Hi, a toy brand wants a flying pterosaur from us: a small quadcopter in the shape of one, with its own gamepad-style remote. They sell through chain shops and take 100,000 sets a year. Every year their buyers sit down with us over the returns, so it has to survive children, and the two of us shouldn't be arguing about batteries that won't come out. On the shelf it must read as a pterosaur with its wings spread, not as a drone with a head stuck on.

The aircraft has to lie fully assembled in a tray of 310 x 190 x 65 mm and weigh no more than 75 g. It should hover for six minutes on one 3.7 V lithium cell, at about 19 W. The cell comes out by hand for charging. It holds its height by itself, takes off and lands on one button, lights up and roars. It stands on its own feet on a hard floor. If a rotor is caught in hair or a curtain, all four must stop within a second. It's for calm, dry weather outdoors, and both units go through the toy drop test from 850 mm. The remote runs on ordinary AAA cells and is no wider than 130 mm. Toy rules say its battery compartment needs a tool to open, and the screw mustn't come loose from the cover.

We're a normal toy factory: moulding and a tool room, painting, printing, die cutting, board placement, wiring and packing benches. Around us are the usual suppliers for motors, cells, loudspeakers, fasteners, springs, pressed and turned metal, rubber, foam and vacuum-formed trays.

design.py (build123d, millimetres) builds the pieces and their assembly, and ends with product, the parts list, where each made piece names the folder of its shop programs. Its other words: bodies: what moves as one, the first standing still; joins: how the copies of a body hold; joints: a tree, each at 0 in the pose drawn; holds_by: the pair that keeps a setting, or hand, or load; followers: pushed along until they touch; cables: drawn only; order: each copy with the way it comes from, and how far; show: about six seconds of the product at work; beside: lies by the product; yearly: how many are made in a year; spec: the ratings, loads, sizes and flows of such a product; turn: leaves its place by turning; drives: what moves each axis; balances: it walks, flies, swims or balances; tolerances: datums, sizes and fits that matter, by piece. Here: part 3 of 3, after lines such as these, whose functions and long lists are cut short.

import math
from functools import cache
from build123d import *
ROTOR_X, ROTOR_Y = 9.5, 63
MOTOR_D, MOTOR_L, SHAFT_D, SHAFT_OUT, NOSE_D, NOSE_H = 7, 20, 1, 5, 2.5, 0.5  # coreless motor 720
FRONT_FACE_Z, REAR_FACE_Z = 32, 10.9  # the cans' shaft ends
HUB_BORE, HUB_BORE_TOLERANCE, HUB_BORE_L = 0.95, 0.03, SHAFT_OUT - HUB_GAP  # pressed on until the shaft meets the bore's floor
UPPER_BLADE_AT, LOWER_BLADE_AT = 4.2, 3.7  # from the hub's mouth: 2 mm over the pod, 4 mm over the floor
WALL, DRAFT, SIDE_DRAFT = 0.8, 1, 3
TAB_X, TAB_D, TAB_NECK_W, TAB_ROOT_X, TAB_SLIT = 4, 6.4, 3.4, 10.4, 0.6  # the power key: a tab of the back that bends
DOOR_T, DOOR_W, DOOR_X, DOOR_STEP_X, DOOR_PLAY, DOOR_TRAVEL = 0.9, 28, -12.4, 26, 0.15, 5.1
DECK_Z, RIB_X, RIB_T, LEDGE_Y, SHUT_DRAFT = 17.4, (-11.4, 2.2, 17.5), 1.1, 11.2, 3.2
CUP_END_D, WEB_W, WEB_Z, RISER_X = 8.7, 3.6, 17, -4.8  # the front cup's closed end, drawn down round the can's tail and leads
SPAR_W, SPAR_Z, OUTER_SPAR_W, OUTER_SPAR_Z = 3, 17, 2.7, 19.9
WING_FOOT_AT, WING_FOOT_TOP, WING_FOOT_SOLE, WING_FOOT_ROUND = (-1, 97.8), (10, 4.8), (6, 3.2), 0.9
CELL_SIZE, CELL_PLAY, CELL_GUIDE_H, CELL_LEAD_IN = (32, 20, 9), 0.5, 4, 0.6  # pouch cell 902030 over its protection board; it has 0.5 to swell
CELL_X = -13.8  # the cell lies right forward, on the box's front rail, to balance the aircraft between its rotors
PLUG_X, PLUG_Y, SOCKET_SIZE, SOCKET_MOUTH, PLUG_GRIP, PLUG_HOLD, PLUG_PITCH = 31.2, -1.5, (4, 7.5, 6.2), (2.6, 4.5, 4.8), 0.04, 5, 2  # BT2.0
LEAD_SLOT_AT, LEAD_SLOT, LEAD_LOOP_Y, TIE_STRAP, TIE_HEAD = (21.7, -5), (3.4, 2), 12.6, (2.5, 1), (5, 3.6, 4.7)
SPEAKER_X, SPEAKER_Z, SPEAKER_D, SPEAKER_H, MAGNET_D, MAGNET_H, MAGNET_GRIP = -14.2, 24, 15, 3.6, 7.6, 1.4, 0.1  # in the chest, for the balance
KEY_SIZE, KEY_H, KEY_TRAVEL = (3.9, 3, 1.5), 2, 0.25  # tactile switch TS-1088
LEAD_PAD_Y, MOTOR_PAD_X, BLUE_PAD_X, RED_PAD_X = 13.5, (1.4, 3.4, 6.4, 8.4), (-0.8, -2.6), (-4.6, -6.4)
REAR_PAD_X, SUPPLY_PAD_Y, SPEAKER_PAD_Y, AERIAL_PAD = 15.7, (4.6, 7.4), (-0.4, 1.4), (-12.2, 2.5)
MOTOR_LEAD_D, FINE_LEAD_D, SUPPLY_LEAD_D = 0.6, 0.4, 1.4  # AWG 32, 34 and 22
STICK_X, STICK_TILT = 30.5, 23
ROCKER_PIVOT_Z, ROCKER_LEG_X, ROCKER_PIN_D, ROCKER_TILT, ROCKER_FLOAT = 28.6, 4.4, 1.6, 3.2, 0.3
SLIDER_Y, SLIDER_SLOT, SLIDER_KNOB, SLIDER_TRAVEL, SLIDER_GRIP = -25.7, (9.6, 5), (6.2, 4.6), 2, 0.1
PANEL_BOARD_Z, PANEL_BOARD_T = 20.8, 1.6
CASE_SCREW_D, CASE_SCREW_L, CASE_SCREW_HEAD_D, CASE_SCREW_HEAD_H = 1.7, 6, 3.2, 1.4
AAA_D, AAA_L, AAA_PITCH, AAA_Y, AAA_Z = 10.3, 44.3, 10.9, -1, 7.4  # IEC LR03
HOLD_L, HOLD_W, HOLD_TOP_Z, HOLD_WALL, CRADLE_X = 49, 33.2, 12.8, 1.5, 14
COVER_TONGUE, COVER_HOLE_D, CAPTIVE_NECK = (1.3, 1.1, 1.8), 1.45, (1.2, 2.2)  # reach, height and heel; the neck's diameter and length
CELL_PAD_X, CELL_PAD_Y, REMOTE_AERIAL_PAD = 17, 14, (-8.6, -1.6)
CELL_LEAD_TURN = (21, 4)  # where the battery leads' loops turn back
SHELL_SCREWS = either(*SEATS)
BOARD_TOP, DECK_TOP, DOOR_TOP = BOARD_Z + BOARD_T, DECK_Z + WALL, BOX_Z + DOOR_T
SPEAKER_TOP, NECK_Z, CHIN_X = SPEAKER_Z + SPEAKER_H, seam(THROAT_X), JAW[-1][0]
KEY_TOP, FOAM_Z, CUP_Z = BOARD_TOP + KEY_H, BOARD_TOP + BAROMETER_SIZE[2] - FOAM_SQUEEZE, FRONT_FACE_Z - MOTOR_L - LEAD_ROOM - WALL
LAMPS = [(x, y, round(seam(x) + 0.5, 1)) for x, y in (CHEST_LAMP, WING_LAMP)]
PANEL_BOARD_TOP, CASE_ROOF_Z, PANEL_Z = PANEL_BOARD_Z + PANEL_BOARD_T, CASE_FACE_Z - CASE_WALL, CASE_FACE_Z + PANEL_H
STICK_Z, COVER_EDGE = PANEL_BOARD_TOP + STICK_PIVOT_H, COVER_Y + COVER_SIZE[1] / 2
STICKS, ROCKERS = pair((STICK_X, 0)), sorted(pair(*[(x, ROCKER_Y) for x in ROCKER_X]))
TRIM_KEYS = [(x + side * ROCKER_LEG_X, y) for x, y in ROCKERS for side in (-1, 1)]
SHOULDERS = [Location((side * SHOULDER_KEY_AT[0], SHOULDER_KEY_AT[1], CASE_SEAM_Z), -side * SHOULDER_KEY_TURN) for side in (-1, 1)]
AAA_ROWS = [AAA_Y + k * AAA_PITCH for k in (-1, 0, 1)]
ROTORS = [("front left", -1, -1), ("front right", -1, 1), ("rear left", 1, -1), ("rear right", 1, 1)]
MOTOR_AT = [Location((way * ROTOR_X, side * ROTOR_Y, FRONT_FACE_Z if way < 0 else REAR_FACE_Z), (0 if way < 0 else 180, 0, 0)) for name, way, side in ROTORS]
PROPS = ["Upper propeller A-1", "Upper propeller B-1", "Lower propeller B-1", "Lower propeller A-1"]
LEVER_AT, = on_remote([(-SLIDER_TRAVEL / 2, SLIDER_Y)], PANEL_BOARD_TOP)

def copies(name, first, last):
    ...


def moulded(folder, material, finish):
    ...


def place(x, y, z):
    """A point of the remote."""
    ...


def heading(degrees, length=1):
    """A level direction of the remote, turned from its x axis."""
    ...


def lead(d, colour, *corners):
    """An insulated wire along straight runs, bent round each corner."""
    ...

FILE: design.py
def wing_leads(side):
    """Four motor leads and the blue lamp's pair, stacked in the spar's channel, and the red lamp's pair from the chest; they rise under the shell and drop into the board."""
    over, out = BOARD_TOP + 2.2, []
    sided = lambda *corners: [(x, side * y, z) for x, y, z in corners]
    colours = ("red", "blue") if side < 0 else ("white", "black")  # seen from their shafts, both left motors run clockwise, both right ones the other way
    for k, (pad, colour) in enumerate(zip(MOTOR_PAD_X, 2 * colours)):
        y, z, low, high = ROTOR_Y + (0.35 if k in (1, 2) else -0.35), SPAR_Z + WALL + 0.5 + 0.7 * k, FRONT_FACE_Z - MOTOR_L, REAR_FACE_Z + MOTOR_L
        front = [(0.5 - ROTOR_X, y, low + 0.4), (2.2 - ROTOR_X, y, low - 0.55), (RISER_X, y, low - 0.55), (RISER_X, y, z + 1.2), (0, ROTOR_Y + 0.4, z)]
        rear = [(ROTOR_X, y, high - 0.4), (ROTOR_X - 1.8, y, high + 0.5), (0, y, high + 0.5), (0, y, z)]
        start = front if k < 2 else rear
        out.append(lead(MOTOR_LEAD_D, colour, *sided(*start, (0, 28 + 1.2 * k, z), (0, 22.5 + 2 * k, over), (pad, 17, over), (pad, LEAD_PAD_Y, over),
                                                     (pad, LEAD_PAD_Y, BOARD_TOP))))
    (rx, ry, rz), (bx, by, bz) = LAMPS
    for way, blue, red, colour in zip((1, -1), BLUE_PAD_X, RED_PAD_X, ("red", "black")):
        x, z, top = way * 0.24, OUTER_SPAR_Z + WALL + 0.5, over + 0.8
        out.append(lead(FINE_LEAD_D, colour, *sided((bx + way * 1.27, by, bz + 1.5), (bx + way * 1.27, by - 3, bz + 1.5), (x, WING_FOOT_AT[1] - 2, z),
                                                    (x, 35, z), (x, 31, top), (x - 1, 27, top), (x - 1, 18, top),
                                                    (blue, LEAD_PAD_Y, top), (blue, LEAD_PAD_Y, BOARD_TOP))))
        out.append(lead(FINE_LEAD_D, colour, *sided((rx + way * 1.27, ry, rz + 1.5), (rx + way * 1.27, ry - 2.5, top), (red, LEAD_PAD_Y, top),
                                                    (red, LEAD_PAD_Y, BOARD_TOP))))
    return out


def supply_leads():
    """From the cell to its plug, and from the socket through the deck and the tie to the board. Both pairs lie in loops of over 30 mm behind the cell,
    so that the plug is parted outside the bay."""
    out, middle, end, bend = [], DECK_Z - SOCKET_SIZE[2] / 2, CELL_X + CELL_SIZE[0], 3.3 * SUPPLY_LEAD_D
    for way, pad, colour in zip((-1, 1), SUPPLY_PAD_Y, ("red", "black")):
        z, low, (x, y) = middle + way * PLUG_PITCH / 2, DOOR_TOP + 2.6 + way * 0.75, LEAD_SLOT_AT
        out.append(lead(SUPPLY_LEAD_D, colour, (end, 7, low), (end + bend, 7, low), (end + bend, -LEAD_LOOP_Y, low), (PLUG_X, -LEAD_LOOP_Y, z),
                        (PLUG_X, PLUG_Y - PLUG_HOLD, z)))
        x, lane, top = x + way * 0.72, DECK_Z - bend, BOARD_TOP + bend
        out.append(lead(SUPPLY_LEAD_D, colour, (PLUG_X, PLUG_Y + SOCKET_SIZE[1], z), (PLUG_X, LEAD_LOOP_Y, z), (x, LEAD_LOOP_Y, lane), (x, y, lane), (x, y, top),
                        (REAR_PAD_X, pad, top), (REAR_PAD_X, pad, BOARD_TOP)))
    return out


def small_leads():
    """The speaker's pair, long enough to lay the shell aside, the remote's battery leads and both quarter-wave aerials.
    The battery leads are soldered with the two shells lying open side by side, and then lie in loops between the cells' hold and the board."""
    (ax, ay), over = AERIAL_PAD, BOARD_TOP + 1.6
    out = [lead(FINE_LEAD_D, "white", (ax, ay, BOARD_TOP), (ax, ay, over), (ax + 0.7, 18, over + 0.5), (ax + 0.7, 31, over + 0.5))]
    for k, (y, colour) in enumerate(zip(SPEAKER_PAD_Y, ("red", "black"))):
        lane, turn, back_z = 4 - 0.6 * k, 30 - 0.6 * k, SPEAKER_TOP - MAGNET_H
        out.append(lead(FINE_LEAD_D, colour, (SPEAKER_X + 4.4, lane, back_z), (SPEAKER_X + 8, lane, back_z + 0.6), (0, lane, over + 0.6), (turn, lane, over + 0.6),
                        (turn, y, over + 0.6 - 2.6 * k), (turn - 4, y, over + 0.6), (REAR_PAD_X, y, over + 0.6), (REAR_PAD_X, y, BOARD_TOP)))
    for side, y, colour in ((1, AAA_ROWS[2], "red"), (-1, AAA_ROWS[0], "black")):
        x, pad, z = side * (HOLD_L / 2 + HOLD_WALL + 0.1), (side * CELL_PAD_X, side * CELL_PAD_Y), HOLD_TOP_Z + HOLD_WALL + 2.5
        far, lane = -side * CELL_LEAD_TURN[0], side * CELL_LEAD_TURN[1]
        out.append(lead(0.8, colour, place(x + side * 0.5, y, AAA_Z + 4.6), place(x + side * 0.5, y, z), place(far, lane, z), place(far, pad[1], z),
                        place(*pad, z), place(*pad, PANEL_BOARD_Z)))
    ax, ay = REMOTE_AERIAL_PAD
    return out + [lead(0.8, "white", place(ax, ay, PANEL_BOARD_TOP), place(ax, ay, PANEL_BOARD_TOP + 4), place(ax, ay + 27, PANEL_BOARD_TOP + 4))]


BLUE, YELLOW, BLACK = "#34587e plastic", "#f7c815 plastic", "#2b2b2d plastic"
MOTOR, KEY = "coreless motor 7 x 20, shaft 1, 3.7 V, 48000 rpm", "tactile switch 3.9 x 3 x 2, surface mount, 1.6 N"
STICK, SIDE_KEY = "thumb joystick 13 x 13, two 10k potentiometers, self-centring", "tactile switch 4.7 x 3.5, side push, surface mount, 2.2 N"
SLIDE = "slide switch SPDT, 8.6 x 4.4, 2 mm travel, lever 4"
RISE, FALL = [0, 0, 1], [0, 0, -1]
SIDES, CONTACTS = list(enumerate(("left", "right"), 1)), ["Minus contact-1", "Right bridge-1", "Left bridge-1", "Plus contact-1"]
TRIMS = [*copies("Key switch body", 2, 9), *copies("Key switch plunger", 2, 9)]
ON_PANEL = [[*copies(name, 1, count), *copies(moving, 1, count)]
            for name, moving, count in (("Stick body", "Stick lever", 2), ("Side switch body", "Side switch plunger", 2),
                                        ("Slide switch body", "Slide switch lever", 1))]


def clip(what):
    return {"bought": f"battery contact clip for AAA, {what}", "material": "spring steel, nickel plated", "finish": "nickel", "flexible": True}


product = {
    "name": "Pterosaur toy quadcopter",
    "yearly": 100000,
    "pieces": {
        "Lower frame": moulded("lower_frame", "PP", BLUE),
        "Upper shell": moulded("upper_shell", "PP", BLUE),
        "Right head": moulded("right_head", "ABS", YELLOW),
        "Left head": moulded("left_head", "ABS", YELLOW),
        "Battery door": moulded("battery_door", "PP", BLUE),
        "Motor cover": moulded("motor_cover", "PP", BLUE),
        "Upper propeller A": moulded("upper_propeller_a", "PP", BLACK),
        "Upper propeller B": moulded("upper_propeller_b", "PP", BLACK),
        "Lower propeller A": moulded("lower_propeller_a", "PP", BLACK),
        "Lower propeller B": moulded("lower_propeller_b", "PP", BLACK),
        "Flight board": {"folder": "flight_board", "material": "FR4", "finish": "green"},
        "Barometer": {"bought": "pressure sensor BMP280, 2.5 x 2 x 1, surface mount", "material": "stainless steel", "finish": "steel", "grams": 0.01},
        "Foam pad": {"folder": "foam_pad", "material": "foam", "finish": "black"},
        "Motor can": {"bought": MOTOR, "material": "steel, nickel plated", "finish": "nickel", "grams": 3.3},
        "Motor shaft": {"bought": MOTOR, "material": "stainless steel", "finish": "steel", "grams": 0.14},
        "Key switch body": {"bought": KEY, "material": "pa6", "finish": "steel", "grams": 0.04},
        "Key switch plunger": {"bought": KEY, "material": "pom", "finish": "black plastic", "grams": 0.01},
        "Speaker": {"bought": "small loudspeaker 15 x 3.6, 32 ohm, 0.25 W", "material": "zinc steel", "finish": "zinc steel", "grams": 1.3},
        "Red lamp": {"bought": "3 mm LED lamp, red, 2 V 20 mA, on leads", "material": "epoxy", "finish": "clear", "grams": 0.1},
        "Blue lamp": {"bought": "3 mm LED lamp, blue, 3 V 20 mA, on leads", "material": "epoxy", "finish": "clear", "grams": 0.1},
        "Flight cell": {"bought": "lithium polymer battery 902030, 3.7 V, 0.5 Ah, 25C, with protection board and thermistor",
                        "material": "cell in aluminium foil", "finish": "aluminium", "grams": 13},
        "Battery socket": {"bought": "two-pole keyed socket BT2.0, 9 A, 15 A peak, on AWG 22 leads", "material": "pa6", "finish": "white plastic", "grams": 0.3},
        "Battery plug": {"bought": "two-pole keyed plug BT2.0, 9 A, 15 A peak, on the cell's AWG 22 leads", "material": "pa6", "finish": "white plastic",
                         "grams": 0.25},
        "Lead tie": {"bought": "cable tie 2.5 x 100, nylon, 80 N, cut short", "material": "pa6", "finish": "white plastic", "grams": 0.1},
        "Head screw": {"bought": "TAPPING 1.7x6"},
        "Shell screw": {"bought": "TAPPING 1.4x4"},
        "Board screw": {"bought": "TAPPING 1.4x4"},
        "Front shell": moulded("front_shell", "ABS", BLACK),
        "Rear shell": moulded("rear_shell", "ABS", BLACK),
        "Battery cover": moulded("battery_cover", "ABS", BLACK),
        "Stick cap": moulded("stick_cap", "ABS", BLACK),
        "Rocker": moulded("rocker", "ABS", BLACK),
        "Shoulder button": moulded("shoulder_button", "ABS", BLACK),
        "Power slider": moulded("power_slider", "ABS", BLACK),
        "Remote board": {"folder": "remote_board", "material": "FR4", "finish": "green"},
        "Stick body": {"bought": STICK, "material": "zinc steel", "finish": "zinc steel", "grams": 4},
        "Stick lever": {"bought": STICK, "material": "pom", "finish": "black plastic", "grams": 0.4},
        "Side switch body": {"bought": SIDE_KEY, "material": "pa6", "finish": "steel", "grams": 0.05},
        "Side switch plunger": {"bought": SIDE_KEY, "material": "pom", "finish": "black plastic", "grams": 0.01},
        "Slide switch body": {"bought": SLIDE, "material": "zinc steel", "finish": "zinc steel", "grams": 0.45},
        "Slide switch lever": {"bought": SLIDE, "material": "pom", "finish": "black plastic", "grams": 0.03},
        "Pilot lamp": {"bought": "3 mm LED lamp, red, 2 V 20 mA", "material": "epoxy", "finish": "#c0281e plastic", "grams": 0.12},
        "AAA cell": {"bought": "CELL AAA"},
        "Minus contact": clip("conical spring 6 free, with solder tail"),
        "Plus contact": clip("pip with solder tail"),
        "Left bridge": clip("pip and conical spring 6 free, left hand"),
        "Right bridge": clip("pip and conical spring 6 free, right hand"),
        "Case screw": {"bought": "TAPPING 1.7x6"},
        "Panel screw": {"bought": "TAPPING 1.7x6"},
        "Cover screw": {"bought": "captive tapping screw 1.7 x 6, pan head, neck 1.2 x 2.2", "material": "zinc steel", "finish": "zinc steel", "grams": 0.15,
                        "threads": [{"male": True, "d": CASE_SCREW_D, "pitch": -0.64, "from": [0, 0, -CAPTIVE_NECK[1]], "to": [0, 0, -CASE_SCREW_L]}]},
    },
    # The press fit alone drives and holds a propeller, so its bore is gauged
    "tolerances": {f"{level} propeller {hand}": {"features": [{"at": [0, 0, up * (HUB_BORE_L / 2 - blade_at)], "size": [-HUB_BORE_TOLERANCE, HUB_BORE_TOLERANCE]}]}
                   for level, up, blade_at in (("Upper", 1, UPPER_BLADE_AT), ("Lower", -1, LOWER_BLADE_AT)) for hand in "AB"},
    "bodies": {
        "frame": ["Lower frame-1"],
        **{f"{name} rotor": [f"Motor shaft-{k}", prop] for k, ((name, way, side), prop) in enumerate(zip(ROTORS, PROPS), 1)},
        "power key": ["Key switch plunger-1"],
        **{f"{side} stick": [f"Stick lever-{k}", f"Stick cap-{k}"] for k, side in SIDES},
        **{f"{side} shoulder button": [f"Shoulder button-{k}", f"Side switch plunger-{k}"] for k, side in SIDES},
        **{f"rocker {k}": [f"Rocker-{k}"] for k in range(1, 5)},
        **{f"trim key {k}": [f"Key switch plunger-{k + 1}"] for k in range(1, 9)},
        "slider": ["Power slider-1", "Slide switch lever-1"],
    },
    "joins": [
        *[[copy, "Lower frame-1", "press"] for copy in [*copies("Motor can", 1, 4), *copies("Red lamp", 1, 2), *copies("Blue lamp", 1, 2)]],
        *[[prop, f"Motor shaft-{k}", "press"] for k, prop in enumerate(PROPS, 1)],
        ["Left head-1", "Right head-1", "glue"],
        ["Battery door-1", "Lower frame-1", "snap"],  # it slides aft over its detents until its lugs are free, and comes off
        ["Battery plug-1", "Battery socket-1", "press"],  # plugged by hand outside the bay, then tucked in on their leads
        *[[copy, "Lower frame-1", "snap"] for copy in copies("Motor cover", 1, 2)],
        ["Foam pad-1", "Upper shell-1", "press"], ["Speaker-1", "Upper shell-1", "press"],
        ["Barometer-1", "Flight board-1", "solder"], ["Key switch body-1", "Flight board-1", "solder"],
        *[[copy, "Remote board-1", "solder"] for copy in [*copies("Key switch body", 2, 9), *copies("Stick body", 1, 2), *copies("Side switch body", 1, 2),
                                                          "Slide switch body-1", "Pilot lamp-1"]],
        *[[f"Stick cap-{k}", f"Stick lever-{k}", "press"] for k, side in SIDES],
        ["Power slider-1", "Slide switch lever-1", "press"],
        *[[copy, "Rear shell-1", "snap"] for copy in CONTACTS],
        *[[copy, "Battery cover-1", "rests"] for copy in copies("AAA cell", 1, 3)],  # the contacts' springs also grip them end to end
    ],
    "joints": [
        *[{"name": f"{name} rotor", "type": "hinge", "on": "frame", "moves": f"{name} rotor", "at": list(at.position), "axis": RISE}
          for (name, way, side), at in zip(ROTORS, MOTOR_AT)],
        {"name": "power key", "type": "slide", "on": "frame", "moves": "power key", "at": [TAB_X, 0, KEY_TOP], "axis": FALL,
         "range": [0, KEY_TRAVEL], "holds_by": ["Key switch body-1", "Key switch plunger-1"]},
        # A stick is two gimbals and doesn't turn about itself
        *[{"name": f"{side} stick", "type": "ball", "on": "frame", "moves": f"{side} stick", "at": place(*at, STICK_Z), "axis": RISE,
           "range": [-STICK_TILT, STICK_TILT],
           "holds_by": [f"Stick body-{k}", f"Stick lever-{k}"]} for (k, side), at in zip(SIDES, STICKS)],
        *[{"name": f"{side} shoulder button", "type": "slide", "on": "frame", "moves": f"{side} shoulder button", "at": place(*at.position),
           "axis": heading(at.orientation.Z - 90), "range": [0, KEY_TRAVEL],
           "holds_by": [f"Side switch body-{k}", f"Side switch plunger-{k}"]} for (k, side), at in zip(SIDES, SHOULDERS)],
        *[{"name": f"rocker {k}", "type": "hinge", "on": "frame", "moves": f"rocker {k}", "at": place(*at, ROCKER_PIVOT_Z), "axis": heading(90),
           "range": [-ROCKER_TILT, ROCKER_TILT], "holds_by": "hand"} for k, at in enumerate(ROCKERS, 1)],
        *[{"name": f"trim key {k}", "type": "slide", "on": "frame", "moves": f"trim key {k}", "at": place(*at, PANEL_BOARD_TOP + KEY_H), "axis": FALL,
           "range": [0, KEY_TRAVEL]} for k, at in enumerate(TRIM_KEYS, 1)],
        {"name": "slider", "type": "slide", "on": "frame", "moves": "slider", "at": list(LEVER_AT.position), "axis": heading(0), "range": [0, SLIDER_TRAVEL],
         "holds_by": ["Slide switch body-1", "Slide switch lever-1"]},
    ],
    "followers": [{"joint": f"trim key {k}", "between": [f"Key switch plunger-{k + 1}", f"Rocker-{(k + 1) // 2}"], "toward": -1} for k in range(1, 9)],
    # The ratings are the motor's own (0.74 mN m/A, 0.8 ohm). With overlap and download it hovers at about 19,000 rpm and 0.9 to 1 mN m; at full throttle,
    # 23,000 rpm, the four lift about 1.4 times the weight on a half-full cell.
    "drives": [{"joint": f"{name} rotor", "by": [f"Motor can-{k}", f"Motor shaft-{k}"], "rated": 0.001, "peak": 0.002, "speed": 30000 * 6, "brake": False}
               for k, (name, way, side) in enumerate(ROTORS, 1)],
    "balances": True,
    # The remote is a separate unit on the floor, and heavier than the aircraft
    "beside": ["Front shell-1", "Rear shell-1", "Battery cover-1", "Remote board-1", "Power slider-1", "Pilot lamp-1", "Cover screw-1", *CONTACTS, *TRIMS,
               *sum(ON_PANEL, []), *copies("Stick cap", 1, 2), *copies("Rocker", 1, 4), *copies("Shoulder button", 1, 2), *copies("AAA cell", 1, 3),
               *copies("Case screw", 1, 4), *copies("Panel screw", 1, 2)],
    # Aircraft
    #   VBAT: 3.7 V from the cell through plug and socket (9 A, 15 A peak) and AWG 22 leads to J1: 5.2 A in hover, 8 A in a full climb, 13 A for the
    #   instant in which all four rotors start. The cell's board cuts a short.
    #   +3V0: from U4, 30 mA, for the radio controller U1, the gyro U2 and the barometer U3, all on the board. Open-ended aerial at J11.
    #   Motors: VBAT, 1.3 A each in hover, 2 A at full throttle, 4 A blocked, switched low side by Q1 to Q4; two leads each from J2 to J5 through the spars.
    #   U1 reads their back voltage between pulses through R22 to R26, and cuts all four within half a second when one is blocked.
    #   There are no brakes or encoders. The gates are pulled down, so the rotors stop when the power key puts U1 to sleep.
    #   Lamps: VBAT, 7 to 10 mA each, switched by Q5 (red, D5 and D6) and Q6 (blue, D7 and D8). Speaker: VBAT, 0.12 A, by Q7 at J10.
    # Remote
    #   VBAT: 4.5 V from three AAA cells to J1 and J3, through the slide switch; the buzzer takes 0.1 A.
    #   +3V0: from U2, 30 mA, for the radio controller, sticks, keys and lamp, all on the board. Open-ended aerial at J2.
    "cables": [*wing_leads(-1), *wing_leads(1), *supply_leads(), *small_leads()],
    "order": [
        {"put": ["Lower frame-1"]},
        *[{"put": [f"Motor can-{k}", f"Motor shaft-{k}"], "from": RISE, "travel": 20} for k in range(1, 5)],
        {"put": [*copies("Red lamp", 1, 2), *copies("Blue lamp", 1, 2), "Lead tie-1"], "from": RISE, "travel": 15},
        {"put": copies("Motor cover", 1, 2), "from": RISE, "travel": 25},
        {"group": "board", "steps": [{"put": ["Flight board-1"]},
                                     {"put": ["Key switch body-1", "Key switch plunger-1", "Barometer-1"], "from": RISE, "travel": 5}]},
        {"put": ["@board"], "from": RISE, "travel": 15},
        {"put": copies("Board screw", 1, 2), "from": RISE, "travel": 10},
        {"group": "back", "steps": [{"put": ["Upper shell-1"]}, {"put": ["Speaker-1", "Foam pad-1"], "from": FALL, "travel": 15}]},
        {"put": ["@back"], "from": RISE, "travel": 25},
        {"put": copies("Shell screw", 1, len(SHELL_SCREWS)), "from": FALL, "travel": 20},
        {"group": "head", "steps": [{"put": ["Right head-1"]}, {"put": ["Left head-1"], "from": [0, -1, 0], "travel": 12}]},
        {"put": ["@head"], "from": [-1, 0, 0], "travel": 45},
        {"put": ["Head screw-1"], "from": FALL, "travel": 12},
        {"put": PROPS[:2], "from": RISE, "travel": 10},
        {"put": PROPS[2:], "from": FALL, "travel": 10},
        {"put": ["Flight cell-1"], "turn": {"at": [DOOR_X, 0, DOOR_TOP], "axis": [0, 1, 0], "angle": 12}, "path": [[2.5, 0, -0.6], [0, 0, -12]]},
        # The socket is soldered to the board before the shell goes on, and hangs out of the bay on its leads until here
        {"group": "battery lead", "steps": [{"put": ["Battery socket-1"]}, {"put": ["Battery plug-1"], "from": [0, -1, 0], "travel": 6}]},
        {"put": ["@battery lead"], "from": FALL, "travel": 15},
        {"put": ["Battery door-1"], "path": [[DOOR_TRAVEL, 0, 0], [0, 0, -10]]},
        {"group": "panel", "steps": [{"put": ["Remote board-1"]}, *[{"put": unit, "from": RISE, "travel": 10} for unit in (TRIMS, *ON_PANEL)],
                                     {"put": ["Pilot lamp-1", "Power slider-1", *copies("Stick cap", 1, 2)], "from": RISE, "travel": 15}]},
        {"group": "face", "steps": [{"put": ["Front shell-1"]},
                                    {"put": [*copies("Rocker", 1, 4), *copies("Shoulder button", 1, 2)], "from": FALL, "travel": 15},
                                    {"put": ["@panel"], "from": FALL, "travel": 35},
                                    {"put": copies("Panel screw", 1, 2), "from": FALL, "travel": 10}]},
        {"group": "remote", "steps": [{"put": ["Rear shell-1"]}, {"put": CONTACTS, "from": FALL, "travel": 15}, {"put": ["@face"], "from": RISE, "travel": 15},
                                      {"put": copies("Case screw", 1, 4), "from": FALL, "travel": 30},
                                      {"put": copies("AAA cell", 1, 3), "from": FALL, "travel": 15},
                                      {"put": ["Battery cover-1"], "turn": {"at": place(0, COVER_EDGE, 0.2), "axis": heading(0), "angle": 20},
                                       "path": [[*heading(-90, 0.7)[:2], -0.25], [0, 0, -10]]},
                                      {"put": ["Cover screw-1"], "from": FALL, "travel": 10}]},
        {"put": ["@remote"], "from": RISE, "travel": 10},
    ],
    "show": [{"move": {"power key": KEY_TRAVEL}, "seconds": 0.3}, {"move": {"power key": 0, "slider": SLIDER_TRAVEL}, "light": True, "seconds": 0.4},
             *[{"move": {"left stick.tilt": climb, "right stick.lean": roll, **{f"{name} rotor": -way * side * turns * 360 for name, way, side in ROTORS}},
                "seconds": 1.8, "steady": True}
               for climb, roll, turns in ((STICK_TILT, 0, 3), (0, STICK_TILT, 8), (-STICK_TILT, 0, 11))]],
    "spec": {"size": [None, None, 55], "grams": 65, "volts": 3.7, "watts": 19, "run_hours": 0.1, "use": "toy, outdoor", "drop_mm": 850},
}
